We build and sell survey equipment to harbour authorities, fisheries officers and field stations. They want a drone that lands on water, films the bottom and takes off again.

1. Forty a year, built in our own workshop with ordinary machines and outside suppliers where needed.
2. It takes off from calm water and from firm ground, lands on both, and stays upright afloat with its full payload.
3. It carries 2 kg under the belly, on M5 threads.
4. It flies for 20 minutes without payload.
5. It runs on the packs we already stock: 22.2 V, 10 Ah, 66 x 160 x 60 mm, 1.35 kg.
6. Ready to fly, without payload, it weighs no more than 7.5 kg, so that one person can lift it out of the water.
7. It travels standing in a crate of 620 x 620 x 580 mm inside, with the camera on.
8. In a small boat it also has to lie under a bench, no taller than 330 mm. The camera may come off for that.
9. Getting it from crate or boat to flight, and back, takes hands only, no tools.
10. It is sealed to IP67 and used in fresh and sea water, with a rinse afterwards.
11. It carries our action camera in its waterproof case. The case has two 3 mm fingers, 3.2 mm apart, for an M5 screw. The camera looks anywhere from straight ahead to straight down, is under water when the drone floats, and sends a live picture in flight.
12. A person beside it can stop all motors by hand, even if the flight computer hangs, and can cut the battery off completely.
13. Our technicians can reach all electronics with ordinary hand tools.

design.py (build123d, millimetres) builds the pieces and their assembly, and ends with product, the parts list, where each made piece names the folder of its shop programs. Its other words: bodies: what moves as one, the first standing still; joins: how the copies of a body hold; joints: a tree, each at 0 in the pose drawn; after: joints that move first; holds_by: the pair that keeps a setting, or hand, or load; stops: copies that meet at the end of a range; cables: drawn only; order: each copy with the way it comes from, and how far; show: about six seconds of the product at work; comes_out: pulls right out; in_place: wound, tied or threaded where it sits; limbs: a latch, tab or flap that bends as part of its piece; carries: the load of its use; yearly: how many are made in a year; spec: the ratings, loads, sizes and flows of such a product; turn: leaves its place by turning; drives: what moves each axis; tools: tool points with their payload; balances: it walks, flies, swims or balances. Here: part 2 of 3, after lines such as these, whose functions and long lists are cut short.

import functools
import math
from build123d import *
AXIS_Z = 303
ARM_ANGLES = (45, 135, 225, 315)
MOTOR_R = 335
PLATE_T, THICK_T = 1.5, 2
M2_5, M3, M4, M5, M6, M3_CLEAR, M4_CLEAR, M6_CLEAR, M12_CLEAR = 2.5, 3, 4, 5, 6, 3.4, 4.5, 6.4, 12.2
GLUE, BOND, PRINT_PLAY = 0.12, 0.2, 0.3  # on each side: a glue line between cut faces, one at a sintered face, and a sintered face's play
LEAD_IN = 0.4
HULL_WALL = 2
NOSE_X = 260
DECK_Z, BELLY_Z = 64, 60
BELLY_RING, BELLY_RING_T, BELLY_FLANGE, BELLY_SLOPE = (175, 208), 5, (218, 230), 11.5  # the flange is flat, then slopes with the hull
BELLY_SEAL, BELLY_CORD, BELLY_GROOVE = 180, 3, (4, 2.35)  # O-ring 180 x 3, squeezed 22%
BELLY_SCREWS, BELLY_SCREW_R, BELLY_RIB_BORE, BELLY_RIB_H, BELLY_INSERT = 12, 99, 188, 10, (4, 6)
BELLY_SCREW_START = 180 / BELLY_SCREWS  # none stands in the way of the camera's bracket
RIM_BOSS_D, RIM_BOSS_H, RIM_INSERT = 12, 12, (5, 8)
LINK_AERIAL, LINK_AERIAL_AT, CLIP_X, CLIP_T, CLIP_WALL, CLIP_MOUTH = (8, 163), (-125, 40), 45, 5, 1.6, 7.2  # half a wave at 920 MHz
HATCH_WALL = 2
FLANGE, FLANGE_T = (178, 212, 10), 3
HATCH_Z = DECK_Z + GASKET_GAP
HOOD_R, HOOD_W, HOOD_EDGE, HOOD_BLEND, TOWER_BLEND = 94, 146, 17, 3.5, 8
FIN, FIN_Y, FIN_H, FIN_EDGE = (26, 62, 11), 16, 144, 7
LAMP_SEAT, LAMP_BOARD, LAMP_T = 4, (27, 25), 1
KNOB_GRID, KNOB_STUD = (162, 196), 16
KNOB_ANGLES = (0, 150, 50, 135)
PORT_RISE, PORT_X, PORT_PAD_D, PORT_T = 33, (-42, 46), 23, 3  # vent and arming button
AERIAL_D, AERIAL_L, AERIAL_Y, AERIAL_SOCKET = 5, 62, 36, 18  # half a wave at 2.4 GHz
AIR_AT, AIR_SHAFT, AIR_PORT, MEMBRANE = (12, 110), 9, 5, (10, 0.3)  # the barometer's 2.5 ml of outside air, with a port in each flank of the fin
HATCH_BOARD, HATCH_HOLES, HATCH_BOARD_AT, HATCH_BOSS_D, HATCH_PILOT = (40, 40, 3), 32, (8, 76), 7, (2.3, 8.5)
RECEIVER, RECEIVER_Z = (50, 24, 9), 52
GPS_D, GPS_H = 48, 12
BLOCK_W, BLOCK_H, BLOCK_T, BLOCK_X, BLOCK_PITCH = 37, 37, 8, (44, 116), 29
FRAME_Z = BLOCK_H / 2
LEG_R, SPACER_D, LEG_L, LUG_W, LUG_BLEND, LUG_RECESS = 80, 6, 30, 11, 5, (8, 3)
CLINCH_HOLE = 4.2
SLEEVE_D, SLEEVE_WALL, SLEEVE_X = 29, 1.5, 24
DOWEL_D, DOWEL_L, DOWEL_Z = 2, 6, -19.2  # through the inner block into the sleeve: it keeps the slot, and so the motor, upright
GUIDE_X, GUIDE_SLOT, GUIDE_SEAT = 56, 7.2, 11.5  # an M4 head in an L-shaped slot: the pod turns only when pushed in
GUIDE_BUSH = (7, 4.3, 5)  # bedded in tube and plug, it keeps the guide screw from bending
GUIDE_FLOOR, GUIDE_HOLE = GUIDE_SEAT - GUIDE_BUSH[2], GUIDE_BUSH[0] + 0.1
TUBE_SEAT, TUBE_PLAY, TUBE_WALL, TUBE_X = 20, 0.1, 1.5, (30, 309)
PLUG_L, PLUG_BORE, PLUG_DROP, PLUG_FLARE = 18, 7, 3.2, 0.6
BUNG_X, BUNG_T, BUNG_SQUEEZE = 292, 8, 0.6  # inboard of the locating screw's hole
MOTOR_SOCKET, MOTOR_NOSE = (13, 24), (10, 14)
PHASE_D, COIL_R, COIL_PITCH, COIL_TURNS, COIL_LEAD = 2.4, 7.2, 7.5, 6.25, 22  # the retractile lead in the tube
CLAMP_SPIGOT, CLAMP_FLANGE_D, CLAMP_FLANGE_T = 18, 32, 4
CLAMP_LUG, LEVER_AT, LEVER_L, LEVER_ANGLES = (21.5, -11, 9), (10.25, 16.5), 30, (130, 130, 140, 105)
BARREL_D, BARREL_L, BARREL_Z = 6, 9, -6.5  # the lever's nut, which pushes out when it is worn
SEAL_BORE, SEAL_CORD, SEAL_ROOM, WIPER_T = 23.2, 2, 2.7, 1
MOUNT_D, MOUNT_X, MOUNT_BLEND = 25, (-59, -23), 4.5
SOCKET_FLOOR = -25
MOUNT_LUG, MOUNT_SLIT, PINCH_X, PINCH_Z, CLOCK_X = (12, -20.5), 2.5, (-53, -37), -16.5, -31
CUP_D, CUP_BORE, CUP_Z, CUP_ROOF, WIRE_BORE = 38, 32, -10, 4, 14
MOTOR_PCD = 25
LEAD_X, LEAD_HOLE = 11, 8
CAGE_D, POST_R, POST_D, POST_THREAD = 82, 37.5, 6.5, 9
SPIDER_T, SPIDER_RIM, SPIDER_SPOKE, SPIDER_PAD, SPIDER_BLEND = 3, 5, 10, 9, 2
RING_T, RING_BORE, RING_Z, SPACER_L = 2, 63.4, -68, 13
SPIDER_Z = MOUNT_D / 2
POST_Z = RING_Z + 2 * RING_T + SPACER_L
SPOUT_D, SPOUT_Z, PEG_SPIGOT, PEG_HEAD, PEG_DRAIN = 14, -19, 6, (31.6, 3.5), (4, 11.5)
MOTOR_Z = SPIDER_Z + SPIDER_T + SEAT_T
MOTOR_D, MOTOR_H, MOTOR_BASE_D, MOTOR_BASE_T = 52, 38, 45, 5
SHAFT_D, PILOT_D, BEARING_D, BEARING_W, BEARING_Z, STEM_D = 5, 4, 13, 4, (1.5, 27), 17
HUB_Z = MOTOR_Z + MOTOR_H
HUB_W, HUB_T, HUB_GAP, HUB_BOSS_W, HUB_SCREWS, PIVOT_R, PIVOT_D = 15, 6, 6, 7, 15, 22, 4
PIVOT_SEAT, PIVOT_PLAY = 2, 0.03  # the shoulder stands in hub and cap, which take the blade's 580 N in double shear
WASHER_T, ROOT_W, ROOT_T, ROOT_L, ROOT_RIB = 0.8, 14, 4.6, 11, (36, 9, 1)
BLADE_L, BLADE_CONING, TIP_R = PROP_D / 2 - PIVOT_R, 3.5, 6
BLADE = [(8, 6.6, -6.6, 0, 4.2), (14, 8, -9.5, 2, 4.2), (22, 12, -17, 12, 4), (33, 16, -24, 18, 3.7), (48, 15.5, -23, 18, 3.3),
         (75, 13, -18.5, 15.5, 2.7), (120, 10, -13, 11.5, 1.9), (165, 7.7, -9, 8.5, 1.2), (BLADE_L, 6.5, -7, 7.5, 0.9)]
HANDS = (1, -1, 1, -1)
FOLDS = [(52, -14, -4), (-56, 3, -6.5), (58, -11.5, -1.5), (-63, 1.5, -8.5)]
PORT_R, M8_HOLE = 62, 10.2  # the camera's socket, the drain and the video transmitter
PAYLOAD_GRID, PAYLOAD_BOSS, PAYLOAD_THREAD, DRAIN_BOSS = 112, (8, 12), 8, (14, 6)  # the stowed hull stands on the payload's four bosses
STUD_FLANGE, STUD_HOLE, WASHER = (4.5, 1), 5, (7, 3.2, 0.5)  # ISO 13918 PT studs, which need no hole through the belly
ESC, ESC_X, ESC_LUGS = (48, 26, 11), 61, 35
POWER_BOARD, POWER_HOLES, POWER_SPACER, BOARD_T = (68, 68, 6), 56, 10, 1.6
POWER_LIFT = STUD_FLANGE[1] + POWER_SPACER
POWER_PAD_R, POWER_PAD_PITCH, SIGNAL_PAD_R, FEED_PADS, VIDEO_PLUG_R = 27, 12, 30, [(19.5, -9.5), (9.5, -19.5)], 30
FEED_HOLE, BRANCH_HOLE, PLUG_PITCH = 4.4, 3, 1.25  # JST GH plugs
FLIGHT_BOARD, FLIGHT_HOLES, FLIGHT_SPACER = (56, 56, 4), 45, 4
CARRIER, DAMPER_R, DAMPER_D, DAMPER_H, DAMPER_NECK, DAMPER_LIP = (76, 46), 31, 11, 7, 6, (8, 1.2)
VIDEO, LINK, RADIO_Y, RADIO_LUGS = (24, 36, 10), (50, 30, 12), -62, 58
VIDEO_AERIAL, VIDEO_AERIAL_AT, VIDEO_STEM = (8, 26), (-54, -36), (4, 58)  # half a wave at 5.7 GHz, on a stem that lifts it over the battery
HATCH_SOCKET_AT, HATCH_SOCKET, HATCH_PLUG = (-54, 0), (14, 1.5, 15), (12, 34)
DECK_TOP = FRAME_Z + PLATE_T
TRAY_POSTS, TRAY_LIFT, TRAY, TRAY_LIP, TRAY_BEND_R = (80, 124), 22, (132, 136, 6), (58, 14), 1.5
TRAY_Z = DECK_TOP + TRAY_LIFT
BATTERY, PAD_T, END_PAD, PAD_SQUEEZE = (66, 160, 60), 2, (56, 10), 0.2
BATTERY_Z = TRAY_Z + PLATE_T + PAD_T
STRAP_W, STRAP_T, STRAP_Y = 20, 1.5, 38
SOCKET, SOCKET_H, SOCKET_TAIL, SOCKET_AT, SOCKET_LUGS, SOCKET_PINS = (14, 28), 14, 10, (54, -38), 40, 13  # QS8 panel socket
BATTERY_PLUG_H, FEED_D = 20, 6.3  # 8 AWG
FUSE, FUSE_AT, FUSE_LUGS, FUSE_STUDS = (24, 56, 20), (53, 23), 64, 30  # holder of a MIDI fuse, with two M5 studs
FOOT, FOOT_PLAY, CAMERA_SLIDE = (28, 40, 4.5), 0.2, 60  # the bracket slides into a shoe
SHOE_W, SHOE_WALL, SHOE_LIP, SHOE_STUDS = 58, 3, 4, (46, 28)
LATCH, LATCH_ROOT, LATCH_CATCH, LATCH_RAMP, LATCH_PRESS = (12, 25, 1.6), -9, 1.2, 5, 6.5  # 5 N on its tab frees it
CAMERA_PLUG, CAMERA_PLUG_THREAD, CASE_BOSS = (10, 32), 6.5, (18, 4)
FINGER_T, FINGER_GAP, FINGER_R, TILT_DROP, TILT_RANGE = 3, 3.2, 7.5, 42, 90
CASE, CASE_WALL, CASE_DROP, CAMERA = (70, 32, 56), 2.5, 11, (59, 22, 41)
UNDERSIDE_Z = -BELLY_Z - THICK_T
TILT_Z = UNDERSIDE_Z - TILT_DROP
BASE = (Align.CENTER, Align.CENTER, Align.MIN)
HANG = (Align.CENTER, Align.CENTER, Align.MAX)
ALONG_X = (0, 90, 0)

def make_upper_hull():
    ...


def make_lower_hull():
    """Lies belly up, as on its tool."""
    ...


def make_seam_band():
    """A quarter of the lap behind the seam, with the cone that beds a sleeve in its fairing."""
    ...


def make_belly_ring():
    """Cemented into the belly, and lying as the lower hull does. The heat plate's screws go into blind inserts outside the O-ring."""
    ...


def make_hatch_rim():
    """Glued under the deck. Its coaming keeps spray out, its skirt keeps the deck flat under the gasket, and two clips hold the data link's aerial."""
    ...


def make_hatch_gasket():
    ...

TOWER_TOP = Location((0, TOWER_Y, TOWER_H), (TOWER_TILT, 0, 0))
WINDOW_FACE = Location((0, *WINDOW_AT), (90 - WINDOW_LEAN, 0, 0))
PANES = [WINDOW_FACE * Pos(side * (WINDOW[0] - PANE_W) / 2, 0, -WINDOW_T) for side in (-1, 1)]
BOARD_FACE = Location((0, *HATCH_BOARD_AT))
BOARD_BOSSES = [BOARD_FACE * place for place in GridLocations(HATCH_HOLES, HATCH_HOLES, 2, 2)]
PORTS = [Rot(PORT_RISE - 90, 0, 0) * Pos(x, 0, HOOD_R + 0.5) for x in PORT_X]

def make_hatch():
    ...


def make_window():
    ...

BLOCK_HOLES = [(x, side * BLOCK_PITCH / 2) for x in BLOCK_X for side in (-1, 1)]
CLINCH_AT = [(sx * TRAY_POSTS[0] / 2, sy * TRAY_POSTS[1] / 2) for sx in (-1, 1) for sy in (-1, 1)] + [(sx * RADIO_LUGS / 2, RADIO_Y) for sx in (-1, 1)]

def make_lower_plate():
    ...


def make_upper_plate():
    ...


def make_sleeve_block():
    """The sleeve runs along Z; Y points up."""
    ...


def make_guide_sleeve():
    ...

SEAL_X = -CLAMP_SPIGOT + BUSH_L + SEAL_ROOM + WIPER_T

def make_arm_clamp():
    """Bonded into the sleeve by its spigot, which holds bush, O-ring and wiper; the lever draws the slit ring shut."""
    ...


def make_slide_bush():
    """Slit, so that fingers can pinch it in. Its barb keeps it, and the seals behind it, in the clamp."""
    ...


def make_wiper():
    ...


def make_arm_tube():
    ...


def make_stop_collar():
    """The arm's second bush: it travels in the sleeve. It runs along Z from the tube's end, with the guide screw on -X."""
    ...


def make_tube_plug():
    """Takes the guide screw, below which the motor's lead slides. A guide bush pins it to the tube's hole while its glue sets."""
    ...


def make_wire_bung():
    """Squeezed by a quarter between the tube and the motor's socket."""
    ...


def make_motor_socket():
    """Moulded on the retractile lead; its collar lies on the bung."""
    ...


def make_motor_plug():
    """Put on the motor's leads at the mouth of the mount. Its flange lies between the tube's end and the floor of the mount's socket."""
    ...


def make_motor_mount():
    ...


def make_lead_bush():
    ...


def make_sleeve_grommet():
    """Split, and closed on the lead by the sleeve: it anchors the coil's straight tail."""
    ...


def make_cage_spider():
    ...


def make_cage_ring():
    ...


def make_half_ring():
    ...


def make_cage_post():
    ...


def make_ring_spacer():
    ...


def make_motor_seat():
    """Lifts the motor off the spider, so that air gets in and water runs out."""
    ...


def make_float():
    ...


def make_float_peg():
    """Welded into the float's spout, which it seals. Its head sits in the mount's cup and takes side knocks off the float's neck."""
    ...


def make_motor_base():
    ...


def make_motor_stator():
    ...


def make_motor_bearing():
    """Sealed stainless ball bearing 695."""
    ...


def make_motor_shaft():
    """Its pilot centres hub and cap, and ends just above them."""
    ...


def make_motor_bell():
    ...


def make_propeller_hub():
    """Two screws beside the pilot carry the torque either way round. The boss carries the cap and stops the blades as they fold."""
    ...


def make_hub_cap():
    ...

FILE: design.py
def make_blade_ccw():
    with BuildPart() as blade:
        for x in [BLADE[0][0] + (BLADE_L - BLADE[0][0]) * (k / 16) ** 1.4 for k in range(17)]:
            a, b = next(pair for pair in zip(BLADE, BLADE[1:]) if x <= pair[1][0] + 0.01)
            lead, trail, pitch, thick = (u + (v - u) * (x - a[0]) / (b[0] - a[0]) for u, v in zip(a[1:], b[1:]))
            chord, camber, slope = lead - trail, min(pitch, 8) * (lead - trail) / 300, math.tan(math.radians(pitch))
            rise = BLADE_CONING * (x / BLADE_L) ** 2
            with BuildSketch(Plane.YZ.offset(x)):
                with BuildLine():
                    for side in (1, -1):
                        Bezier([(lead - u * chord, rise + (lead - u * chord) * slope + camber * 5 * u * (1 - u) + side * h * thick)
                                for u, h in ((0, 0), (0, 0.7), (0.5, 0.6), (1, 0))])
                make_face()
        loft()
        with BuildSketch():
            with Locations((BLADE_L - TIP_R + 0.5, 0)):
                Rectangle(2 * TIP_R, 2 * ROOT_W, align=(Align.MIN, Align.CENTER))
                RectangleRounded(2 * TIP_R + 0.1, ROOT_W + 1.5, TIP_R, mode=Mode.SUBTRACT)
        extrude(amount=2 * BLADE_CONING, mode=Mode.SUBTRACT)
        with BuildSketch():
            Circle(ROOT_W / 2)
            Rectangle(ROOT_L, ROOT_W, align=(Align.MIN, Align.CENTER))
        extrude(amount=ROOT_T / 2, both=True)
        with BuildSketch(Plane.YZ.offset(ROOT_L)):  # the root runs out into the blade as a rib
            Rectangle(ROOT_W, ROOT_T)
        with BuildSketch(Plane.YZ.offset(ROOT_RIB[0])):
            with Locations((0, ROOT_RIB[2])):
                Rectangle(*ROOT_RIB[1:], rotation=BLADE[3][3])
        loft()
        Cylinder(PIVOT_D / 2 + 0.04, 2 * ROOT_T, mode=Mode.SUBTRACT)
    return blade.part


def make_blade_cw():
    with BuildPart() as blade:
        add(mirror(make_blade_ccw(), about=Plane.XZ, mode=Mode.PRIVATE))
    return blade.part


def make_pivot_screw():
    shoulder = PIVOT_SEAT + HUB_GAP + THICK_T
    with BuildPart() as screw:
        Cylinder(M3 / 2, HUB_T - PIVOT_SEAT, align=HANG)
        Cylinder((PIVOT_D - PIVOT_PLAY) / 2, shoulder, align=BASE)
        with Locations((0, 0, shoulder)):
            Cylinder(3.5, 2.5, align=BASE)
        chamfer(screw.edges().group_by(Axis.Z)[-1], 0.5)
        with BuildSketch(Plane.XY.offset(shoulder + 1)):
            RegularPolygon(1.25, 6, major_radius=False)
        extrude(amount=2, mode=Mode.SUBTRACT)
    return screw.part


# ---------------------------------------------------------------- belly, electrics and battery

ESC_STUDS = [Rot(0, 0, a) * Pos(ESC_X, side * ESC_LUGS / 2) for a in ARM_ANGLES for side in (-1, 1)]
POWER_STUDS = [Rot(0, 0, a) * Pos(POWER_HOLES / 2, POWER_HOLES / 2) for a in ARM_ANGLES]
CAMERA_STUDS = list(GridLocations(*SHOE_STUDS, 2, 2))
LEGS = list(PolarLocations(LEG_R, 4))
BELLY_HOLES = list(PolarLocations(BELLY_SCREW_R, BELLY_SCREWS, BELLY_SCREW_START))
CAMERA_SOCKET_AT, DRAIN_AT, VIDEO_AT = (PORT_R, 0), (0, -PORT_R), (2 - PORT_R, 0)


def make_heat_plate():
    """Closes the belly, cools controllers and transmitter, and comes down with them and the power board for service."""
    with BuildPart() as plate:
        with BuildSketch():
            Circle(BELLY_RING[1] / 2)
            for places, d in ((BELLY_HOLES, M3_CLEAR + 0.2), ([CAMERA_SOCKET_AT], M8_HOLE), ([DRAIN_AT], M6_CLEAR)):
                with Locations(*places):
                    Circle(d / 2, mode=Mode.SUBTRACT)
        extrude(amount=THICK_T)
    return plate.part


def circuit_board(size, pitch):
    with BuildPart() as board:
        with BuildSketch():
            RectangleRounded(*size)
            with GridLocations(pitch, pitch, 2, 2):
                Circle(1.6, mode=Mode.SUBTRACT)
        extrude(amount=BOARD_T)
    return board.part


def make_power_board():
    with BuildPart() as board:
        add(circuit_board(POWER_BOARD, POWER_HOLES))
        with Locations(*FEED_PADS):
            Cylinder(FEED_HOLE / 2, 2 * BOARD_T, mode=Mode.SUBTRACT)
        with PolarLocations(POWER_PAD_R, 4):
            with GridLocations(1, POWER_PAD_PITCH, 1, 2):
                Cylinder(BRANCH_HOLE / 2, 2 * BOARD_T, mode=Mode.SUBTRACT)
    return board.part


def make_flight_board():
    return circuit_board(FLIGHT_BOARD, FLIGHT_HOLES)


def make_board_carrier():
    with BuildPart() as carrier:
        with BuildSketch():
            Circle(CARRIER[0] / 2)
            Circle(CARRIER[1] / 2, mode=Mode.SUBTRACT)
            with PolarLocations(DAMPER_R, 4):
                Circle(DAMPER_NECK / 2, mode=Mode.SUBTRACT)
            with GridLocations(FLIGHT_HOLES, FLIGHT_HOLES, 2, 2):
                Circle(M3 / 2, mode=Mode.SUBTRACT)
        extrude(amount=THICK_T)
    return carrier.part


def make_hatch_board():
    return circuit_board(HATCH_BOARD, HATCH_HOLES)


def make_lamp_board():
    with BuildPart() as board:
        with BuildSketch():
            RectangleRounded(*LAMP_BOARD, 1)
        extrude(amount=LAMP_T)
    return board.part


def cased_module(size, lugs=0, hole=M3_CLEAR, across=False):
    """A bought module in its case, with two screw lugs that far apart."""
    with BuildPart() as module:
        with BuildSketch():
            RectangleRounded(size[0], size[1], 2)
        extrude(amount=size[2])
        chamfer(module.edges().group_by(Axis.Z)[-1], 0.8)
        if lugs:
            with BuildSketch():
                SlotCenterToCenter(lugs, hole + 4, rotation=90 * across)
                with PolarLocations(lugs / 2, 2, 90 * across):
                    Circle(hole / 2, mode=Mode.SUBTRACT)
            extrude(amount=2)
    return module.part


def make_speed_controller():
    return cased_module(ESC, ESC_LUGS, STUD_HOLE, across=True)


def make_video_transmitter():
    return cased_module(VIDEO)


def make_data_link():
    return cased_module(LINK, RADIO_LUGS)


def make_control_receiver():
    return cased_module(RECEIVER)


def make_satellite_receiver():
    with BuildPart() as puck:
        Cylinder(GPS_D / 2, GPS_H, align=HANG)
        fillet(puck.edges().filter_by(GeomType.CIRCLE), 2)
    return puck.part


def make_aerial():
    with BuildPart() as aerial:
        Cylinder(AERIAL_D / 2, AERIAL_L, align=HANG)
        chamfer(aerial.edges().filter_by(GeomType.CIRCLE), 0.6)
    return aerial.part


def make_link_aerial():
    """A dipole that is fed at its middle."""
    with BuildPart() as aerial:
        Cylinder(LINK_AERIAL[0] / 2, LINK_AERIAL[1], rotation=ALONG_X)
        fillet(aerial.edges().filter_by(GeomType.CIRCLE), 2)
    return aerial.part


def make_video_aerial():
    with BuildPart() as aerial:
        with BuildSketch():
            RegularPolygon(4.5, 6, major_radius=False)
        extrude(amount=5)
        Cylinder(M6 / 2, 10, align=HANG)
        Cylinder(VIDEO_STEM[0] / 2, VIDEO_STEM[1], align=BASE)
        with Locations((0, 0, VIDEO_STEM[1])):
            Cylinder(VIDEO_AERIAL[0] / 2, VIDEO_AERIAL[1], align=BASE)
        fillet(aerial.edges().group_by(Axis.Z)[-1], 2)
    return aerial.part


def panel_socket(flange, high, tail, thread_d, bore, deep):
    with BuildPart() as socket:
        Cylinder(flange / 2, high, align=BASE)
        Cylinder(thread_d / 2, tail, align=HANG)
        with Locations((0, 0, high)):
            Cylinder(bore / 2, deep, align=HANG, mode=Mode.SUBTRACT)
    return socket.part


def cable_plug(d, long, nose_d, nose_l):
    with BuildPart() as plug:
        with BuildSketch(Plane.XZ):
            Polygon((0, -nose_l), (nose_d / 2 - LEAD_IN, -nose_l), (nose_d / 2, LEAD_IN - nose_l), (nose_d / 2, 0), (d / 2, 0), (d / 2, 0.7 * long),
                    (0.3 * d, long), (0, long), align=None)
        revolve()
    return plug.part


def make_hatch_socket():
    return panel_socket(*HATCH_SOCKET, 12, 9, 10)


def make_hatch_plug():
    return cable_plug(*HATCH_PLUG, 9, 9.5)


CAMERA_SOCKET_H = 3


def make_camera_socket():
    # M8 A-coded, IEC 61076-2-104. Its sealing ring is drawn in one with the flange
    return panel_socket(13, CAMERA_SOCKET_H, 12, 10, 8, CAMERA_PLUG_THREAD + 0.5)


def make_camera_plug():
    return cable_plug(*CAMERA_PLUG, 8, CAMERA_PLUG_THREAD)


TRAY_SPAN = BATTERY[1] + 2 * (PAD_T - PAD_SQUEEZE)


def tray_outline(length):
    """The tray's floor, with its two tongues that long over both."""
    with BuildSketch() as outline:
        RectangleRounded(*TRAY)
        Rectangle(TRAY_LIP[0], length)
        with GridLocations(*TRAY_POSTS, 2, 2):
            Circle(M3_CLEAR / 2, mode=Mode.SUBTRACT)
        with GridLocations(BATTERY[0] + STRAP_T, 2 * STRAP_Y, 2, 2):
            RectangleRounded(STRAP_T + 2, STRAP_W + 3, 1, mode=Mode.SUBTRACT)
        with GridLocations(1, STRAP_Y + 4, 1, 3):
            RectangleRounded(44, 32, 6, mode=Mode.SUBTRACT)
        with Locations((SOCKET_AT[0] + SOCKET[0] / 2, SOCKET_AT[1])):  # open to the side, so that the socket comes off with its leads on
            RectangleRounded(2 * SOCKET[0] + 0.6, SOCKET[1] + 0.6, 0.8, mode=Mode.SUBTRACT)
        for centre, lugs in ((SOCKET_AT, SOCKET_LUGS), (FUSE_AT, FUSE_LUGS)):
            with Locations(centre):
                with GridLocations(1, lugs, 1, 2):
                    Circle(M3_CLEAR / 2, mode=Mode.SUBTRACT)
        for centre, d in ((HATCH_SOCKET_AT, M12_CLEAR), (VIDEO_AERIAL_AT, M6_CLEAR)):
            with Locations(centre):
                Circle(d / 2, mode=Mode.SUBTRACT)
    return outline.sketch


def make_battery_tray():
    flat, outer = TRAY_SPAN / 2 - TRAY_BEND_R, TRAY_BEND_R + PLATE_T
    with BuildPart() as tray:
        extrude(tray_outline(2 * flat), amount=PLATE_T)
        with BuildSketch(Plane.YZ):  # a lip at each end of the pack
            with Locations((flat, outer)):
                Circle(outer)
                Circle(TRAY_BEND_R, mode=Mode.SUBTRACT)
                Rectangle(outer, outer, align=(Align.MIN, Align.MAX), mode=Mode.INTERSECT)
            with Locations((flat + TRAY_BEND_R, outer)):
                Rectangle(PLATE_T, TRAY_LIP[1] - outer, align=Align.MIN)
            mirror(about=Plane.YZ)
        extrude(amount=TRAY_LIP[0] / 2, both=True)
    return tray.part


def make_battery_pad():
    with BuildPart() as pad:
        with BuildSketch():
            RectangleRounded(BATTERY[0] - 4, TRAY[1] - 4, 4)
        extrude(amount=PAD_T)
    return pad.part


def make_end_pad():
    with BuildPart() as pad:
        with BuildSketch():
            RectangleRounded(*END_PAD, 2)
        extrude(amount=PAD_T)
    return pad.part


def make_battery():
    with BuildPart() as pack:
        Box(*BATTERY, align=BASE)
        fillet(pack.edges(), 3)
    return pack.part


def make_battery_strap():
    low = PAD_T + PLATE_T
    with BuildPart() as strap:
        with BuildSketch(Plane.XZ):
            for grow, mode in ((STRAP_T, Mode.ADD), (0, Mode.SUBTRACT)):
                with Locations((0, (BATTERY[2] - low) / 2)):
                    RectangleRounded(BATTERY[0] + 2 * grow, BATTERY[2] + low + 2 * grow, 1 + grow, mode=mode)
        extrude(amount=STRAP_W / 2, both=True)
    return strap.part


def make_battery_socket():
    with BuildPart() as socket:
        with BuildSketch():
            RectangleRounded(SOCKET[0] + 3, SOCKET_LUGS + 8, 3)
            with GridLocations(1, SOCKET_LUGS, 1, 2):
                Circle(M3_CLEAR / 2, mode=Mode.SUBTRACT)
        extrude(amount=2.5)
        with BuildSketch():
            RectangleRounded(*SOCKET, 1.5)
        extrude(amount=SOCKET_H)
        with BuildSketch():
            RectangleRounded(*SOCKET, 1.5)
        extrude(amount=-SOCKET_TAIL)
        with Locations((0, 0, SOCKET_H)):
            Box(SOCKET[0] - 2, SOCKET[1] - 2, 9, align=HANG, mode=Mode.SUBTRACT)
    return socket.part


def make_battery_plug():
    with BuildPart() as plug:
        with BuildSketch():
            RectangleRounded(*SOCKET, 1.5)
        extrude(amount=BATTERY_PLUG_H)
        Box(SOCKET[0] - 1.95, SOCKET[1] - 1.95, 8.5, align=HANG)
    return plug.part


def make_main_fuse():
    return cased_module(FUSE, FUSE_LUGS, across=True)


def make_damper():
    """A hollow ball with a neck and a lip at each end."""
    neck, (lip, thick), top = DAMPER_NECK / 2, (DAMPER_LIP[0] / 2, DAMPER_LIP[1]), DAMPER_H + THICK_T
    with BuildPart() as damper:
        with BuildSketch(Plane.XZ):
            with BuildLine():
                Polyline((neck - 1, 0.8), (neck - 1, -PLATE_T - thick), (neck, -PLATE_T - thick), (lip, -PLATE_T), (neck, -PLATE_T), (neck, 0), (lip, 0))
                ThreePointArc((lip, 0), (DAMPER_D / 2, DAMPER_H / 2), (lip, DAMPER_H))
                Polyline((lip, DAMPER_H), (neck, DAMPER_H), (neck, top), (lip, top), (neck, top + thick), (neck - 1, top + thick), (neck - 1, DAMPER_H - 0.8))
                ThreePointArc((neck - 1, DAMPER_H - 0.8), (DAMPER_D / 2 - 1, DAMPER_H / 2), (neck - 1, 0.8))
            make_face()
        revolve()
    return damper.part


def make_payload_boss():
    with BuildPart() as boss:
        Cylinder(PAYLOAD_BOSS[0] / 2, PAYLOAD_BOSS[1], align=BASE)
        chamfer(boss.edges().group_by(Axis.Z)[-1], LEAD_IN)
        Cylinder(PAYLOAD_BOSS[0] / 2 + 0.5, STUD_FLANGE[1], align=BASE)
        with Locations((0, 0, PAYLOAD_BOSS[1])):
            Cylinder(M5 / 2, PAYLOAD_THREAD, align=HANG, mode=Mode.SUBTRACT)
    return boss.part


# ---------------------------------------------------------------- camera

FINGER_PITCH = FINGER_T + FINGER_GAP
FORK_W = 2 * FINGER_PITCH + FINGER_T
NUT_BOSS, FINGER_PLAY = 4.7, 0.2
FOOT_Z = TILT_DROP - FOOT_PLAY - FOOT[2]


def make_camera_shoe():
    """Hangs from the heat plate, open toward the nose. The bracket's latch passes through its back wall and catches behind it."""
    slot, back = FOOT[2] + 2 * FOOT_PLAY, FOOT[1] / 2 + SHOE_WALL
    with BuildPart() as shoe:
        for wide, high in ((SHOE_W, SHOE_WALL), (FOOT[0] + 2 * (FOOT_PLAY + SHOE_WALL), slot + SHOE_WALL)):
            with BuildSketch():
                with Locations((0, -back)):
                    RectangleRounded(wide, FOOT[1] + SHOE_WALL, 2, align=(Align.CENTER, Align.MIN))
            extrude(amount=-high)
        with Locations((0, -FOOT[1] / 2, 0)):
            Box(FOOT[0] + 2 * FOOT_PLAY, 2 * FOOT[1], slot, align=(Align.CENTER, Align.MIN, Align.MAX), mode=Mode.SUBTRACT)
            Box(FOOT[0] - 2 * SHOE_LIP, 2 * FOOT[1], 2 * slot, align=(Align.CENTER, Align.MIN, Align.MAX), mode=Mode.SUBTRACT)
            Box(LATCH[0] + 2 * PRINT_PLAY, 4 * SHOE_WALL, slot, align=HANG, mode=Mode.SUBTRACT)
        with Locations(*CAMERA_STUDS):
            Cylinder(STUD_HOLE / 2, SHOE_WALL, align=HANG, mode=Mode.SUBTRACT)
    return shoe.part


def make_camera_bracket():
    """About the tilt axis. The middle finger has a stop for looking ahead and one for looking down."""
    tip, catch = LATCH_ROOT - LATCH[1], -FOOT[1] / 2 - SHOE_WALL - PRINT_PLAY
    with BuildPart() as bracket:
        with Locations((0, 0, FOOT_Z)):
            Box(*FOOT, align=BASE)
        chamfer(bracket.edges().filter_by(Axis.Z), 1.5)
        with Locations((0, LATCH_ROOT, FOOT_Z)):
            Box(LATCH[0] + 2, FOOT[1], FOOT[2], align=(Align.CENTER, Align.MAX, Align.MIN), mode=Mode.SUBTRACT)
        with BuildSketch(Plane.YZ):
            Polygon((LATCH_ROOT, FOOT_Z), (LATCH_ROOT, FOOT_Z + LATCH[2]), (tip, FOOT_Z + LATCH[2]), (tip, FOOT_Z), (catch - LATCH_RAMP, FOOT_Z),
                    (catch, FOOT_Z - FOOT_PLAY - LATCH_CATCH), (catch, FOOT_Z), align=None)
        extrude(amount=LATCH[0] / 2, both=True)
        with BuildSketch(Plane.YZ):
            Circle(FINGER_R)
            Rectangle(2 * FINGER_R, FOOT_Z, align=(Align.CENTER, Align.MIN))
        extrude(amount=FORK_W / 2, both=True)
        with Locations((-FINGER_PITCH / 2, 0, 0), (FINGER_PITCH / 2, 0, 0)):
            Box(FINGER_T + 2 * FINGER_PLAY, 4 * FINGER_R, 3 * FINGER_R, mode=Mode.SUBTRACT)
        with BuildSketch(Plane.YZ):
            Polygon((0, 0), (CASE_DROP - 2, -CASE_DROP), (CASE_DROP + 2, -CASE_DROP), (CASE_DROP + 2, 0), (0, 3 * FINGER_R),
                    (-CASE_DROP, CASE_DROP + 2), (-CASE_DROP, CASE_DROP - 2), align=None)
        extrude(amount=FINGER_GAP / 2 - FINGER_PLAY, both=True)
        with BuildSketch(Plane.YZ.offset(-FORK_W / 2)):
            Circle(FINGER_R - 0.5)
            RegularPolygon(4.15, 6, major_radius=False, mode=Mode.SUBTRACT)
        extrude(amount=-NUT_BOSS)
        Cylinder(2.7, 2 * FORK_W, rotation=ALONG_X, mode=Mode.SUBTRACT)
    return bracket.part


CAMERA_Z = -CASE_DROP - CASE[2] / 2
LENS_AT = (14, CAMERA_Z + 5)
GLAND_X, GLAND_H, GLAND_THREAD = CASE[0] / 2 + CASE_BOSS[1], 21, 7


def make_camera_case():
    with BuildPart() as case:
        with Locations((0, 0, CAMERA_Z)):
            Box(*CASE)
        fillet(case.edges().filter_by(Axis.Y), 8)
        with Locations((LENS_AT[0], CASE[1] / 2, LENS_AT[1])):
            Box(32, 16, 32)
        with Locations((0, 0, CAMERA_Z)):
            Box(CAMERA[0] + 0.2, CAMERA[1] + 0.2, CAMERA[2] + 0.2, mode=Mode.SUBTRACT)
        with Locations((LENS_AT[0], CASE[1] / 2, LENS_AT[1])):
            Cylinder(12.5, 16 - 2 * CASE_WALL, rotation=(90, 0, 0), mode=Mode.SUBTRACT)
        with Locations(Location((GLAND_X, 0, CAMERA_Z), ALONG_X)):  # the port for the cable's gland
            Cylinder(CASE_BOSS[0] / 2, CASE_BOSS[1], align=HANG)
            Cylinder(6, GLAND_THREAD + 1, align=HANG, mode=Mode.SUBTRACT)
            Cylinder(3, 2 * GLAND_THREAD, align=HANG, mode=Mode.SUBTRACT)
        for side in (-1, 1):
            with BuildSketch(Plane.YZ.offset(side * FINGER_PITCH / 2)):
                Circle(FINGER_R)
                Rectangle(2 * FINGER_R, CASE_DROP, align=(Align.CENTER, Align.MAX))
                Circle(2.6, mode=Mode.SUBTRACT)
            extrude(amount=FINGER_T / 2, both=True)
    return case.part


def make_camera():
    with BuildPart() as camera:
        with Locations((0, 0, CAMERA_Z)):
            Box(*CAMERA)
        fillet(camera.edges().filter_by(Axis.Y), 3)
        with Locations((LENS_AT[0], CAMERA[1] / 2, LENS_AT[1])):
            Cylinder(11.5, 18, rotation=(90, 0, 0))
    return camera.part


def make_thumb_screw():
    with BuildPart() as screw:
        Cylinder(2.5, 20, align=HANG)
        Cylinder(5, 26, align=BASE)
        with BuildSketch(Plane.XY.offset(18)):
            Circle(9)
            with PolarLocations(11, 6):
                Circle(3.5, mode=Mode.SUBTRACT)
        extrude(amount=10)
    return screw.part


# ---------------------------------------------------------------- fittings and fasteners


def make_hatch_knob():
    with BuildPart() as knob:
        Cylinder(M4 / 2, KNOB_STUD, align=HANG)
        Cylinder(4.5, 11, align=BASE)
        with BuildSketch(Plane.XZ):
            Polygon((-4, 4.5), (4, 4.5), (9.5, 7), (9.5, 13), (-9.5, 13), (-9.5, 7), align=None)
        extrude(amount=2.5, both=True)
        fillet(knob.edges().filter_by(Axis.Y).group_by(Axis.Z)[-1], 2.5)
    return knob.part


def make_clamp_lever():
    with BuildPart() as lever:
        Cylinder(M4 / 2, CLAMP_LUG[2] - CLAMP_LUG[1], align=HANG)
        with BuildSketch(Plane.XZ):
            Polygon((0, 0), (3.7, 0), (3.7, 4), (5, 4), (5, 16), (4, 18), (0, 18), align=None)
        revolve()
        with BuildSketch(Plane.XZ):
            Polygon((0, 10), (10, 16), (LEVER_L, 17), (LEVER_L, 22), (9, 22), (0, 17), align=None)
        extrude(amount=3.5, both=True)
        fillet(lever.edges().filter_by(Axis.Z).group_by(Axis.X)[-1], 3)
    return lever.part


def make_barrel_nut():
    with BuildPart() as nut:
        Cylinder(BARREL_D / 2 - 0.05, BARREL_L, rotation=ALONG_X)
        chamfer(nut.edges().filter_by(GeomType.CIRCLE), LEAD_IN)
        Cylinder(M4 / 2, 2 * BARREL_D, mode=Mode.SUBTRACT)
        with Locations((BARREL_L / 2, 0, 0)):
            Box(1.6, 0.8, BARREL_D, mode=Mode.SUBTRACT)
    return nut.part


def make_sleeve_dowel():
    with BuildPart() as dowel:
        Cylinder(DOWEL_D / 2, DOWEL_L, align=BASE)
        chamfer(dowel.edges().filter_by(GeomType.CIRCLE), 0.2)
    return dowel.part


def make_tapping_screw():
    with BuildPart() as part:
        with BuildSketch(Plane.XZ):
            Polygon((0, -9.5), (0.3, -9.5), (1.45, -7.2), (1.45, 0), (2.75, 0), (2.75, 1.4), (1.8, 2.4), (0, 2.4), align=None)
        revolve()
        with Locations((0, 0, 2.4)):
            with PolarLocations(0, 2, 0, 180):
                Box(3, 0.7, 1.5, align=HANG, mode=Mode.SUBTRACT)
    return part.part


def screw(d, length, button=False):
    """ISO 4762, or ISO 7380 with a button head."""
    head, high, key = {(3, False): (5.5, 3, 2.5), (4, False): (7, 4, 3), (3, True): (5.7, 1.65, 2), (2.5, True): (4.7, 1.4, 1.5),
                       (6, True): (10.5, 3.3, 4)}[d, button]
    with BuildPart() as part:
        with BuildSketch(Plane.XZ):
            with BuildLine():
                Polyline((head / 4, high), (0, high), (0, -length), (0.38 * d, -length), (d / 2, 0.12 * d - length), (d / 2, 0), (head / 2, 0))
                if button:
                    RadiusArc((head / 2, 0), (head / 4, high), -0.55 * head)
                else:
                    Polyline((head / 2, 0), (head / 2, 0.9 * high), (0.45 * head, high), (head / 4, high))
            make_face()
        revolve()
        with BuildSketch(Plane.XY.offset(0.45 * high)):
            RegularPolygon(key / 2, 6, major_radius=False)
        extrude(amount=high, mode=Mode.SUBTRACT)
    return part.part


def ring(outside, bore, high):
    with BuildPart() as part:
        Cylinder(outside / 2, high, align=BASE)
        Cylinder(bore / 2, 2 * high, mode=Mode.SUBTRACT)
    return part.part


def hexagon(flats, bore, high, collar=0):
    with BuildPart() as part:
        with BuildSketch():
            RegularPolygon(flats / 2, 6, major_radius=False)
        extrude(amount=high)
        if collar:
            Cylinder(flats / 2 - 0.2, high + collar, align=BASE)
        Cylinder(bore / 2, 2 * (high + collar), mode=Mode.SUBTRACT)
    return part.part


def stud(length):
    with BuildPart() as part:
        Cylinder(M3 / 2, length, align=BASE)
        chamfer(part.edges().group_by(Axis.Z)[-1], 0.35)
        Cylinder(STUD_FLANGE[0] / 2, STUD_FLANGE[1], align=BASE)
    return part.part


def threaded_insert(outside, long, d):
    with BuildPart() as part:
        Cylinder(outside / 2, long, align=HANG)
        Cylinder(d / 2, long, align=HANG, mode=Mode.SUBTRACT)
    return part.part


def make_clinch_nut():
    with BuildPart() as nut:
        Cylinder(3.15, 1.5, align=BASE)
        Cylinder(CLINCH_HOLE / 2, 0.9, align=HANG)
        Cylinder(M3 / 2, 4, mode=Mode.SUBTRACT)
    return nut.part


def make_tray_post():
    with BuildPart() as post:
        with BuildSketch():
            RegularPolygon(2.75, 6, major_radius=False)
        extrude(amount=TRAY_LIFT)
        Cylinder(M3 / 2, 6, align=HANG)
        with Locations((0, 0, TRAY_LIFT)):
            Cylinder(M3 / 2, 9, align=HANG, mode=Mode.SUBTRACT)
    return post.part


def o_ring(bore, cord):
    with BuildPart() as seal:
        Torus((bore + cord) / 2, cord / 2)
    return seal.part


def port_fitting(high, crown, bore=0, body=9):
    # An M12 x 1.5 gland, vent or button. Its rubber sealing ring is drawn in one with the hexagon
    with BuildPart() as fitting:
        with BuildSketch():
            RegularPolygon(7.5, 6, major_radius=False)
        extrude(amount=min(high - 1, 5))
        Cylinder(crown / 2, high, align=BASE)
        fillet(fitting.edges().group_by(Axis.Z)[-1], min(high / 8, 3))
        Cylinder(6, body, align=HANG)
        if bore:
            Cylinder(bore / 2, 4 * high, mode=Mode.SUBTRACT)
    return fitting.part


def make_cable_gland():
    return port_fitting(GLAND_H, 14.5, bore=3.5, body=GLAND_THREAD)


def make_membrane():
    with BuildPart() as patch:
        Cylinder(MEMBRANE[0] / 2, MEMBRANE[1], align=BASE)
    return patch.part


def make_vent():
    return port_fitting(7, 14.5)


def make_arming_button():
    return port_fitting(5, 10, body=16)


# ---------------------------------------------------------------- places

FLIP, TO_X = Rot(180, 0, 0), Rot(*ALONG_X)
HULL = Pos(0, 0, AXIS_Z)
ARMS = [HULL * Rot(0, 0, a) for a in ARM_ANGLES]
FRAME = ARMS[0]
PODS = [arm * Pos(MOTOR_R, 0, 0) for arm in ARMS]
MOTORS = [pod * Pos(0, 0, MOTOR_Z) for pod in PODS]
HUBS = [pod * Pos(0, 0, HUB_Z) * Rot(0, 0, 180 + fold[0]) for pod, fold in zip(PODS, FOLDS)]
PIVOTS = [hub * Pos(side * PIVOT_R, 0, HUB_T) for hub in HUBS for side in (1, -1)]
BLADES = [PIVOTS[2 * i + k] * Pos(0, 0, WASHER_T + ROOT_T / 2) * Rot(0, 0, fold[1 + k] - fold[0]) for i, fold in enumerate(FOLDS) for k in (0, 1)]
POSTS = [pod * place for pod in PODS for place in PolarLocations(POST_R, 4, 45)]
CLAMPS = [arm * Pos(NOSE_X, 0, 0) for arm in ARMS]
HATCH = HULL * Pos(0, 0, HATCH_Z)
KNOBS = list(GridLocations(*KNOB_GRID, 2, 2))
FLOOR = HULL * Pos(0, 0, -BELLY_Z)
UNDERSIDE = HULL * Pos(0, 0, UNDERSIDE_Z)
CLINCHES = [HULL * Pos(x, y, DECK_TOP) for x, y in CLINCH_AT]
POWER = FRAME * Pos(0, 0, POWER_LIFT - BELLY_Z)
CARRIER_Z = DECK_TOP + DAMPER_H
FLIGHT_Z = CARRIER_Z + THICK_T + FLIGHT_SPACER
FLIGHT_SCREWS = [HULL * place for place in GridLocations(FLIGHT_HOLES, FLIGHT_HOLES, 2, 2)]
TRAY_TOP = HULL * Pos(0, 0, TRAY_Z + PLATE_T)
SOCKET_SCREWS = [TRAY_TOP * Pos(*SOCKET_AT) * place for place in GridLocations(1, SOCKET_LUGS, 1, 2)]
FUSE_SCREWS = [TRAY_TOP * Pos(*FUSE_AT) * place for place in GridLocations(1, FUSE_LUGS, 1, 2)]
CAMERA_PORT, DRAIN = UNDERSIDE * Pos(*CAMERA_SOCKET_AT) * FLIP, UNDERSIDE * Pos(*DRAIN_AT) * FLIP
TILT = HULL * Pos(0, 0, TILT_Z)

if __name__ == "__main__":
    band, block, sleeve, clamp, bush, wiper = make_seam_band(), make_sleeve_block(), make_guide_sleeve(), make_arm_clamp(), make_slide_bush(), make_wiper()
    tube, collar, plug, bung, mount = make_arm_tube(), make_stop_collar(), make_tube_plug(), make_wire_bung(), make_motor_mount()
    spider, cage_ring, post, spacer, seat = make_cage_spider(), make_cage_ring(), make_cage_post(), make_ring_spacer(), make_motor_seat()
    buoy, peg, lever, arm_seal = make_float(), make_float_peg(), make_clamp_lever(), o_ring(TUBE_SEAT, SEAL_CORD)
    base, stator, bearing, shaft, bell = make_motor_base(), make_motor_stator(), make_motor_bearing(), make_motor_shaft(), make_motor_bell()
    hub, cap, ccw, cw, pivot = make_propeller_hub(), make_hub_cap(), make_blade_ccw(), make_blade_cw(), make_pivot_screw()
    controller, pane, damper, strap, tray_post = make_speed_controller(), make_window(), make_damper(), make_battery_strap(), make_tray_post()
    knob, clinch, insert, belly_insert = make_hatch_knob(), make_clinch_nut(), threaded_insert(*RIM_INSERT, M4), threaded_insert(*BELLY_INSERT, M3)
    m3x6, m3x8, m3x10, m3x12, m3x20, m3x25 = (screw(M3, length, button=True) for length in (6, 8, 10, 12, 20, 25))
    pinch_screw, motor_screw, guide_screw, locating_screw = screw(M3, 12), screw(M3, 20), screw(M4, 10), screw(M2_5, 4, button=True)
    lock_nut, port_nut, board_spacer, leg = hexagon(5.5, M3, 2.4, 1.6), hexagon(18, 12, 5), ring(SPACER_D, 3.2, POWER_SPACER), ring(SPACER_D, M3, LEG_L)

    washer, blade_washer, guide_bush = ring(*WASHER), ring(9, 4.3, WASHER_T), ring(*GUIDE_BUSH)
    wave_washer = ring(9, 4.3, 0.5)  # drawn flat: it stands 0.9 high and is pressed to 0.6
    short_stud, long_stud, end_pad = stud(10), stud(20), make_end_pad()
    lead_bush, motor_plug, motor_socket, grommet = make_lead_bush(), make_motor_plug(), make_motor_socket(), make_sleeve_grommet()
    half_ring, barrel, dowel, boss, membrane = make_half_ring(), make_barrel_nut(), make_sleeve_dowel(), make_payload_boss(), make_membrane()
    tapping_screw, flight_spacer = make_tapping_screw(), ring(SPACER_D, 3.2, FLIGHT_SPACER)
    assembly = Compound(children=[
        FRAME * FLIP * make_lower_hull(),  # Lower hull-1
        FRAME * make_upper_hull(),  # Upper hull-1
        HULL * FLIP * make_belly_ring(),  # Belly ring-1
        *[FLOOR * at * FLIP * belly_insert for at in BELLY_HOLES],  # Belly insert
        FLOOR * Pos(0, 0, BELLY_GROOVE[1] / 2) * o_ring(BELLY_SEAL, BELLY_CORD),  # Belly O-ring-1
        *[arm * band for arm in ARMS],  # Seam band
        HULL * Pos(0, 0, DECK_Z - HULL_WALL) * make_hatch_rim(),  # Hatch rim-1
        *[HULL * at * Pos(0, 0, DECK_Z - HULL_WALL) * insert for at in KNOBS],  # Rim insert
        HULL * Pos(0, 0, DECK_Z) * make_hatch_gasket(),  # Hatch gasket-1
        HATCH * make_hatch(),  # Hatch-1
        *[HATCH * at * Pos(0, 0, FLANGE_T) * Rot(0, 0, a) * knob for at, a in zip(KNOBS, KNOB_ANGLES)],  # Hatch knob
        *[HATCH * at * pane for at in PANES],  # Window
        HATCH * WINDOW_FACE * Pos(0, 0, -LAMP_SEAT - LAMP_T) * make_lamp_board(),  # Lamp board-1
        HATCH * TOWER_TOP * Pos(0, 0, -HATCH_WALL) * make_satellite_receiver(),  # Satellite receiver-1
        HATCH * Pos(0, AERIAL_Y, FIN_H - HATCH_WALL - 1) * make_aerial(),  # Aerial-1
        HATCH * Pos(HOOD_W / 2 - HATCH_WALL, 0, RECEIVER_Z) * Rot(0, -90, 90) * make_control_receiver(),  # Control receiver-1
        HATCH * BOARD_FACE * FLIP * make_hatch_board(),  # Hatch board-1
        *[HATCH * at * Pos(0, 0, -BOARD_T) * FLIP * tapping_screw for at in BOARD_BOSSES],  # Tapping screw
        *[HATCH * Pos(side * FIN[0] / 2, *AIR_AT) * Rot(0, 90 * side, 0) * membrane for side in (-1, 1)],  # Membrane
        HATCH * PORTS[0] * make_vent(),  # Vent-1
        HATCH * PORTS[1] * make_arming_button(),  # Arming button-1
        *[HATCH * at * Pos(0, 0, -PORT_T) * FLIP * port_nut for at in PORTS],  # Port nut
        FRAME * Pos(0, 0, -FRAME_Z - PLATE_T) * make_lower_plate(),  # Lower plate-1
        FRAME * Pos(0, 0, FRAME_Z) * make_upper_plate(),  # Upper plate-1
        *[arm * Plane.YZ.offset(x).location * block for arm in ARMS for x in BLOCK_X],  # Sleeve block
        *[arm * side * Pos(x, y, DECK_TOP) * m3x8 for side in (FLIP, Pos()) for arm in ARMS for x, y in BLOCK_HOLES],  # Block screw
        *[arm * Pos(SLEEVE_X, 0, 0) * sleeve for arm in ARMS],  # Guide sleeve
        *[arm * Pos(BLOCK_X[0], 0, DOWEL_Z) * dowel for arm in ARMS],  # Sleeve dowel
        *[at * Pos(0, 0, -PLATE_T) * FLIP * clinch for at in CLINCHES],  # Clinch nut
        *[FLOOR * at * Pos(0, 0, BELLY_RIB_H) * leg for at in LEGS],  # Frame leg
        *[HULL * at * Pos(0, 0, -FRAME_Z) * m3x8 for at in LEGS],  # Leg screw
        *[FLOOR * at * Pos(0, 0, LUG_RECESS[1]) * FLIP * washer for at in LEGS],  # Washer
        *[FLOOR * at * Pos(0, 0, LUG_RECESS[1] - WASHER[2]) * FLIP * m3x12 for at in LEGS],  # Foot screw
        UNDERSIDE * make_heat_plate(),  # Heat plate-1
        *[UNDERSIDE * at * FLIP * m3x8 for at in BELLY_HOLES],  # Belly screw
        *[FLOOR * at * short_stud for at in ESC_STUDS],  # Short stud
        *[UNDERSIDE * at * FLIP * short_stud for at in CAMERA_STUDS],  # Short stud
        *[FLOOR * at * long_stud for at in POWER_STUDS],  # Long stud
        *[arm * Pos(ESC_X, 0, -BELLY_Z) * controller for arm in ARMS],  # Speed controller
        *[FLOOR * at * Pos(0, 0, 2) * washer for at in ESC_STUDS],  # Washer
        *[FLOOR * at * Pos(0, 0, 2 + WASHER[2]) * lock_nut for at in ESC_STUDS],  # Lock nut
        *[FLOOR * at * Pos(0, 0, STUD_FLANGE[1]) * board_spacer for at in POWER_STUDS],  # Board spacer
        POWER * make_power_board(),  # Power board-1
        *[FLOOR * at * Pos(0, 0, POWER_LIFT + BOARD_T) * lock_nut for at in POWER_STUDS],  # Lock nut
        FLOOR * Pos(*VIDEO_AT) * make_video_transmitter(),  # Video transmitter-1
        CAMERA_PORT * make_camera_socket(),  # Camera socket-1
        FLOOR * Pos(*CAMERA_SOCKET_AT) * hexagon(12, 10, 2.5),  # Camera socket nut-1
        CAMERA_PORT * Pos(0, 0, CAMERA_SOCKET_H) * make_camera_plug(),  # Camera plug-1
        *[UNDERSIDE * at * FLIP * boss for at in GridLocations(PAYLOAD_GRID, PAYLOAD_GRID, 2, 2)],  # Payload boss
        DRAIN * ring(DRAIN_BOSS[0], M6, DRAIN_BOSS[1]),  # Drain boss-1
        DRAIN * Pos(0, 0, DRAIN_BOSS[1]) * screw(M6, 8, button=True),  # Drain screw-1
        *[HULL * at * Pos(0, 0, DECK_TOP) * damper for at in PolarLocations(DAMPER_R, 4)],  # Damper
        HULL * Pos(0, 0, CARRIER_Z) * make_board_carrier(),  # Board carrier-1
        *[at * Pos(0, 0, CARRIER_Z + THICK_T) * flight_spacer for at in FLIGHT_SCREWS],  # Carrier spacer
        HULL * Pos(0, 0, FLIGHT_Z) * make_flight_board(),  # Flight board-1
        *[at * Pos(0, 0, FLIGHT_Z + BOARD_T) * m3x8 for at in FLIGHT_SCREWS],  # Board screw
        HULL * Pos(0, RADIO_Y, DECK_TOP) * make_data_link(),  # Data link-1
        HULL * Pos(0, *LINK_AERIAL_AT) * make_link_aerial(),  # Link aerial-1
        *[at * Pos(0, 0, 2) * m3x6 for at in CLINCHES[4:]],  # Radio screw
        *[at * tray_post for at in CLINCHES[:4]],  # Tray post
        HULL * Pos(0, 0, TRAY_Z) * make_battery_tray(),  # Battery tray-1
        *[at * Pos(0, 0, TRAY_LIFT + PLATE_T) * m3x8 for at in CLINCHES[:4]],  # Tray screw
        TRAY_TOP * Pos(*SOCKET_AT) * make_battery_socket(),  # Battery socket-1
        TRAY_TOP * Pos(*FUSE_AT) * make_main_fuse(),  # Main fuse-1
        *[at * Pos(0, 0, 2.5) * m3x10 for at in SOCKET_SCREWS],  # Socket screw
        *[at * Pos(0, 0, 2) * m3x10 for at in FUSE_SCREWS],  # Fuse screw
        *[at * Pos(0, 0, -PLATE_T) * FLIP * lock_nut for at in SOCKET_SCREWS + FUSE_SCREWS],  # Lock nut
        TRAY_TOP * Pos(*HATCH_SOCKET_AT) * make_hatch_socket(),  # Hatch socket-1
        TRAY_TOP * Pos(*HATCH_SOCKET_AT, -PLATE_T) * FLIP * hexagon(14, 12, 2.5),  # Hatch socket nut-1
        TRAY_TOP * Pos(*HATCH_SOCKET_AT, HATCH_SOCKET[1]) * make_hatch_plug(),  # Hatch plug-1
        TRAY_TOP * Pos(*VIDEO_AERIAL_AT) * make_video_aerial(),  # Video aerial-1
        TRAY_TOP * Pos(*VIDEO_AERIAL_AT, -PLATE_T) * FLIP * hexagon(8, M6, 2),  # Aerial nut-1
        HULL * Pos(0, 0, TRAY_Z + PLATE_T) * make_battery_pad(),  # Battery pad-1
        *[HULL * Rot(0, 0, a) * Pos(0, TRAY_SPAN / 2, TRAY_Z + TRAY_LIP[1] - END_PAD[1] / 2) * Rot(90, 0, 0) * end_pad for a in (0, 180)],  # End pad
        HULL * Pos(0, 0, BATTERY_Z) * make_battery(),  # Battery-1
        *[HULL * Pos(0, side * STRAP_Y, BATTERY_Z) * strap for side in (-1, 1)],  # Battery strap
        TRAY_TOP * Pos(*SOCKET_AT, SOCKET_H) * make_battery_plug(),  # Battery plug-1
        UNDERSIDE * make_camera_shoe(),  # Camera shoe-1
        TILT * make_camera_bracket(),  # Camera bracket-1
        *[UNDERSIDE * at * FLIP * Pos(0, 0, SHOE_WALL) * washer for at in CAMERA_STUDS],  # Shoe washer
        *[UNDERSIDE * at * FLIP * Pos(0, 0, SHOE_WALL + WASHER[2]) * lock_nut for at in CAMERA_STUDS],  # Shoe nut
        TILT * make_camera_case(),  # Camera case-1
        TILT * make_camera(),  # Camera-1
        TILT * Pos(GLAND_X, 0, CAMERA_Z) * TO_X * make_cable_gland(),  # Cable gland-1
        TILT * Pos(FORK_W / 2, 0, 0) * TO_X * make_thumb_screw(),  # Thumb screw-1
        TILT * Plane.YZ.offset(-FORK_W / 2 - NUT_BOSS).location * hexagon(8, 5, NUT_BOSS),  # Thumb nut-1
        *[at * clamp for at in CLAMPS],  # Arm clamp
        *[at * Pos(-CLAMP_SPIGOT, 0, 0) * TO_X * bush for at in CLAMPS],  # Slide bush
        *[at * Pos(SEAL_X - WIPER_T - SEAL_ROOM / 2, 0, 0) * TO_X * arm_seal for at in CLAMPS],  # Arm O-ring
        *[at * Pos(SEAL_X - WIPER_T, 0, 0) * TO_X * wiper for at in CLAMPS],  # Wiper
        *[at * Pos(*LEVER_AT, CLAMP_LUG[2]) * Rot(0, 0, a) * lever for at, a in zip(CLAMPS, LEVER_ANGLES)],  # Clamp lever
        *[at * Pos(*LEVER_AT, BARREL_Z) * barrel for at in CLAMPS],  # Barrel nut
        *[arm * Pos(TUBE_X[0], 0, 0) * tube for arm in ARMS],  # Arm tube
        *[arm * Pos(TUBE_X[0], 0, 0) * TO_X * collar for arm in ARMS],  # Stop collar
        *[arm * Pos(GUIDE_X, 0, 0) * TO_X * plug for arm in ARMS],  # Tube plug
        *[arm * Pos(GUIDE_X, 0, GUIDE_SEAT) * guide_screw for arm in ARMS],  # Guide screw
        *[arm * Pos(GUIDE_X, 0, GUIDE_FLOOR) * guide_bush for arm in ARMS],  # Guide bush
        *[arm * Pos(SLEEVE_X, 0, 0) * TO_X * grommet for arm in ARMS],  # Sleeve grommet
        *[arm * Pos(BUNG_X, 0, 0) * TO_X * bung for arm in ARMS],  # Wire bung
        *[arm * Pos(BUNG_X + BUNG_T, 0, 0) * TO_X * motor_socket for arm in ARMS],  # Motor socket
        *[pod * Pos(SOCKET_FLOOR, 0, 0) * TO_X * motor_plug for pod in PODS],  # Motor plug
        *[pod * mount for pod in PODS],  # Motor mount
        *[pod * Pos(x, -MOUNT_LUG[0] / 2, PINCH_Z) * Rot(90, 0, 0) * pinch_screw for pod in PODS for x in PINCH_X],  # Pinch screw
        *[pod * Pos(CLOCK_X, 0, MOUNT_D / 2) * locating_screw for pod in PODS],  # Locating screw
        *[pod * Pos(0, 0, SPIDER_Z) * spider for pod in PODS],  # Cage spider
        *[pod * Pos(LEAD_X, 0, SPIDER_Z - CUP_ROOF) * lead_bush for pod in PODS],  # Lead bush
        *[pod * Pos(0, 0, SPIDER_Z + SPIDER_T) * seat for pod in PODS],  # Motor seat
        *[at * base for at in MOTORS],  # Motor base
        *[at * stator for at in MOTORS],  # Motor stator
        *[at * Pos(0, 0, z) * bearing for at in MOTORS for z in BEARING_Z],  # Motor bearing
        *[at * Pos(0, 0, -MOTOR_H) * shaft for at in HUBS],  # Motor shaft
        *[at * Pos(0, 0, -MOTOR_H) * bell for at in HUBS],  # Motor bell
        *[pod * at * Pos(0, 0, SPIDER_Z - CUP_ROOF) * FLIP * motor_screw for pod in PODS for at in PolarLocations(MOTOR_PCD / 2, 4, 45)],  # Motor screw
        *[at * Pos(0, 0, POST_Z) * post for at in POSTS],  # Cage post
        *[at * Pos(0, 0, SPIDER_Z + SPIDER_T) * m3x8 for at in POSTS],  # Post screw
        *[pod * Pos(0, 0, POST_Z - RING_T) * cage_ring for pod in PODS],  # Cage ring
        *[pod * Pos(0, 0, RING_Z) * Rot(0, 0, a) * half_ring for pod in PODS for a in (0, 180)],  # Half ring
        *[at * Pos(0, 0, RING_Z + RING_T) * spacer for at in POSTS],  # Ring spacer
        *[at * Pos(0, 0, RING_Z) * FLIP * m3x25 for at in POSTS],  # Ring screw
        *[pod * buoy for pod in PODS],  # Float
        *[pod * Pos(0, 0, SPOUT_Z) * peg for pod in PODS],  # Float peg
        *[at * hub for at in HUBS],  # Propeller hub
        *[at * Pos(0, 0, HUB_T + HUB_GAP) * cap for at in HUBS],  # Hub cap
        *[at * Pos(side * HUB_SCREWS / 2, 0, HUB_T + HUB_GAP + THICK_T) * m3x20 for at in HUBS for side in (1, -1)],  # Hub screw
        *[at * blade_washer for at in PIVOTS],  # Blade washer
        *[at * Pos(0, 0, WASHER_T + ROOT_T) * wave_washer for at in PIVOTS],  # Wave washer
        *[at * Pos(0, 0, -PIVOT_SEAT) * pivot for at in PIVOTS],  # Pivot screw
        *[at * ccw for k, at in enumerate(BLADES) if HANDS[k // 2] > 0],  # Blade CCW
        *[at * cw for k, at in enumerate(BLADES) if HANDS[k // 2] < 0],  # Blade CW
    ])

# ---------------------------------------------------------------- product

X, Y, Z = Vector(1, 0, 0), Vector(0, 1, 0), Vector(0, 0, 1)


def at(place, *point):
    return [round(v, 3) for v in (place * Pos(*point)).position]


def way(place, direction):
    return [round(v, 5) for v in (place * Pos(direction)).position - place.position]


def copies(name, count, group=0, first=0):
    """The names of that many copies in a row; group counts such rows."""
    return [f"{name}-{first + group * count + k + 1}" for k in range(count)]


def made(name, material, finish, **more):
    return {name: {"folder": name.lower().replace(" ", "_"), "material": material, "finish": finish, **more}}


def bought(name, what, material, finish, grams, **more):
    return {name: {"bought": what, "material": material, "finish": finish, "grams": grams, **more}}


def standard(what, *names, finish="stainless steel"):
    return {name: {"bought": what, "material": "stainless steel 316", "finish": finish} for name in names}


def thread(male, d, start, end, x=0, y=0, pitch=None):
    return {"male": male, "d": d, "pitch": pitch or {3: 0.5, 4: 0.7, 5: 0.8, 6: 1, 12: 1.5}[d], "from": [x, y, start], "to": [x, y, end]}


def put(names, side=Z, travel=40):
    return {"put": [names] if isinstance(names, str) else names, "from": [round(v, 5) for v in Vector(*side).normalized()], "travel": travel}


def group(name, first, *steps):
    return {"group": name, "steps": [{"put": [first] if isinstance(first, str) else first}, *steps]}


def cable(d, colour, place, *points, body="hull"):
    return {"d": d, "finish": f"{colour} rubber", "through": [[p[2] if len(p) > 2 else body, at(place, p[0]), way(place, Vector(p[1]).normalized())] for p in points]}


def carried(side, last, heading):
    """A direction across a cable, after the cable has turned from last to heading without a twist."""
    return side - (last + heading) * (side.dot(heading) / (1 + last.dot(heading)))


def loom(colours, side, *points, d=1.2):
    """Cores that run side by side in the hull; at their plug they lie along side."""
    runs, last = [[] for _ in colours], Vector(points[0][1])
    for point, heading in points:
        heading = Vector(heading).normalized()
        side, last = carried(side, last, heading), heading
        for k, run in enumerate(runs):
            run.append((Vector(point) + side * (PLUG_PITCH * (k - (len(runs) - 1) / 2)), heading))
    return [cable(d, colour, HULL, *run) for colour, run in zip(colours, runs)]


def three_cores(side, *bundle):
    """The points of three cores that lie round the bundle's line, each point with its spread and its body."""
    cores = []
    for k in range(3):
        last, points = Vector(bundle[0][1]), []
        across = side.rotate(Axis((0, 0, 0), last), 120 * k)
        for point, heading, spread, body in bundle:
            heading = Vector(heading).normalized()
            across, last = carried(across, last, heading), heading
            points.append((Vector(point) + across * spread, heading, body))
        cores.append(points)
    return cores


def phase_wires(i):
    """The motor's short leads end in its plug. From the socket a retractile coil lies in the tube; it stretches as the arm is pulled out, and keeps
    its straight tail taut between tube plug and grommet, so that no wire is ever pushed. Under the frame a loop lets the heat plate come down."""
    arm, lead, tight, low, loop = f"arm {i + 1}", MOTOR_R + LEAD_X, 1.45, -27, 135
    socket_x, turn = BUNG_X + 2 * BUNG_T - MOTOR_SOCKET[1], 2 * math.pi * COIL_R
    coil_x = socket_x - COIL_LEAD
    coil_end = coil_x - COIL_TURNS * COIL_PITCH
    motor = three_cores(X, ((lead, 0, MOTOR_Z + MOTOR_BASE_T + 2), -Z, tight, arm), ((lead, 0, LEAD_X - 2), -Z, tight, arm), ((MOTOR_R, 0, -2), -X, tight, arm),
                        ((MOTOR_R - CUP_BORE / 2, 0, 0), -X, 2.5, arm))
    tails = three_cores(-Z, ((coil_end - COIL_LEAD, 0, -PLUG_DROP), -X, tight, "hull"),
                        ((GUIDE_X + PLUG_L / 2, 0, -PLUG_DROP), -X, tight, arm), ((GUIDE_X - PLUG_L / 2, 0, -PLUG_DROP), -X, tight, arm),
                        ((TUBE_X[0], 0, 0), -X, tight, "hull"), ((SLEEVE_X - 2, 0, 0), -X, tight, "hull"), ((SLEEVE_X - 12, 0, -10), -Z, tight, "hull"),
                        ((SLEEVE_X - 12, 0, low + 10), -Z, tight, "hull"), ((SLEEVE_X - 2, 0, low), X, tight, "hull"), ((loop, 0, low), X, tight, "hull"),
                        ((loop + 13, 13, low - 2), Y, tight, "hull"), ((loop, 26, low - 5), -X, tight, "hull"), ((ESC_X + 32, 8, low - 9), (-1, -0.4, -0.1), tight, "hull"),
                        ((ESC_X + 16, 0, ESC[2] - BELLY_Z), (-0.4, -0.1, -1), 2.5, "hull"))
    wires = []
    for k, (short, tail) in enumerate(zip(motor, tails)):
        spokes = [(-Z).rotate(Axis.X, 45 + 90 * step - 120 * k) for step in range(round(4 * COIL_TURNS) + 3)]
        coil = [(X * (coil_x - COIL_PITCH * step / 4) + spoke * COIL_R, X.cross(spoke) * turn - X * COIL_PITCH, arm) for step, spoke in enumerate(spokes[1:-1])]
        enter, leave = ((X * x + spoke * 0.9 * COIL_R, X.cross(spoke) + spoke * 0.5 * side - X * 1.8, arm)
                        for x, spoke, side in ((coil_x + 0.3 * COIL_LEAD, spokes[0], 1), (coil_end - 0.3 * COIL_LEAD, spokes[-1], -1)))
        start = (X * socket_x + (-Z).rotate(Axis.X, -120 * k) * 3, -X, arm)
        wires += [cable(PHASE_D, "black", ARMS[i], *short), cable(PHASE_D, "black", ARMS[i], start, enter, *coil, leave, *tail)]
    return wires


def controller_wires(i):
    """Plus, minus and the signal lead arch from the power board to the controller."""
    board, top, end = POWER_LIFT + BOARD_T - BELLY_Z, ESC[2] - BELLY_Z, ESC_X - ESC[0] / 2 + 10
    wires = []
    for d, colour, y in ((3, "red", POWER_PAD_PITCH / 2), (3, "black", -POWER_PAD_PITCH / 2), (1.6, "white", 0)):
        start = POWER_PAD_R if y else SIGNAL_PAD_R
        arch = (end - POWER_PAD_R) / 2 + 1
        wires.append(cable(d, colour, ARMS[i], ((start, y, board), Z), ((start + arch, y, board + arch), X), ((start + 2 * arch, y, top), -Z)))
    return wires


FLIGHT_TOP, EDGE = FLIGHT_Z + BOARD_T + 1.5, FLIGHT_BOARD[0] / 2 - 3
POWER_TOP, VIDEO_TOP, WING_Z = POWER_LIFT + BOARD_T - BELLY_Z, VIDEO[2] - BELLY_Z, TRAY_Z + PLATE_T
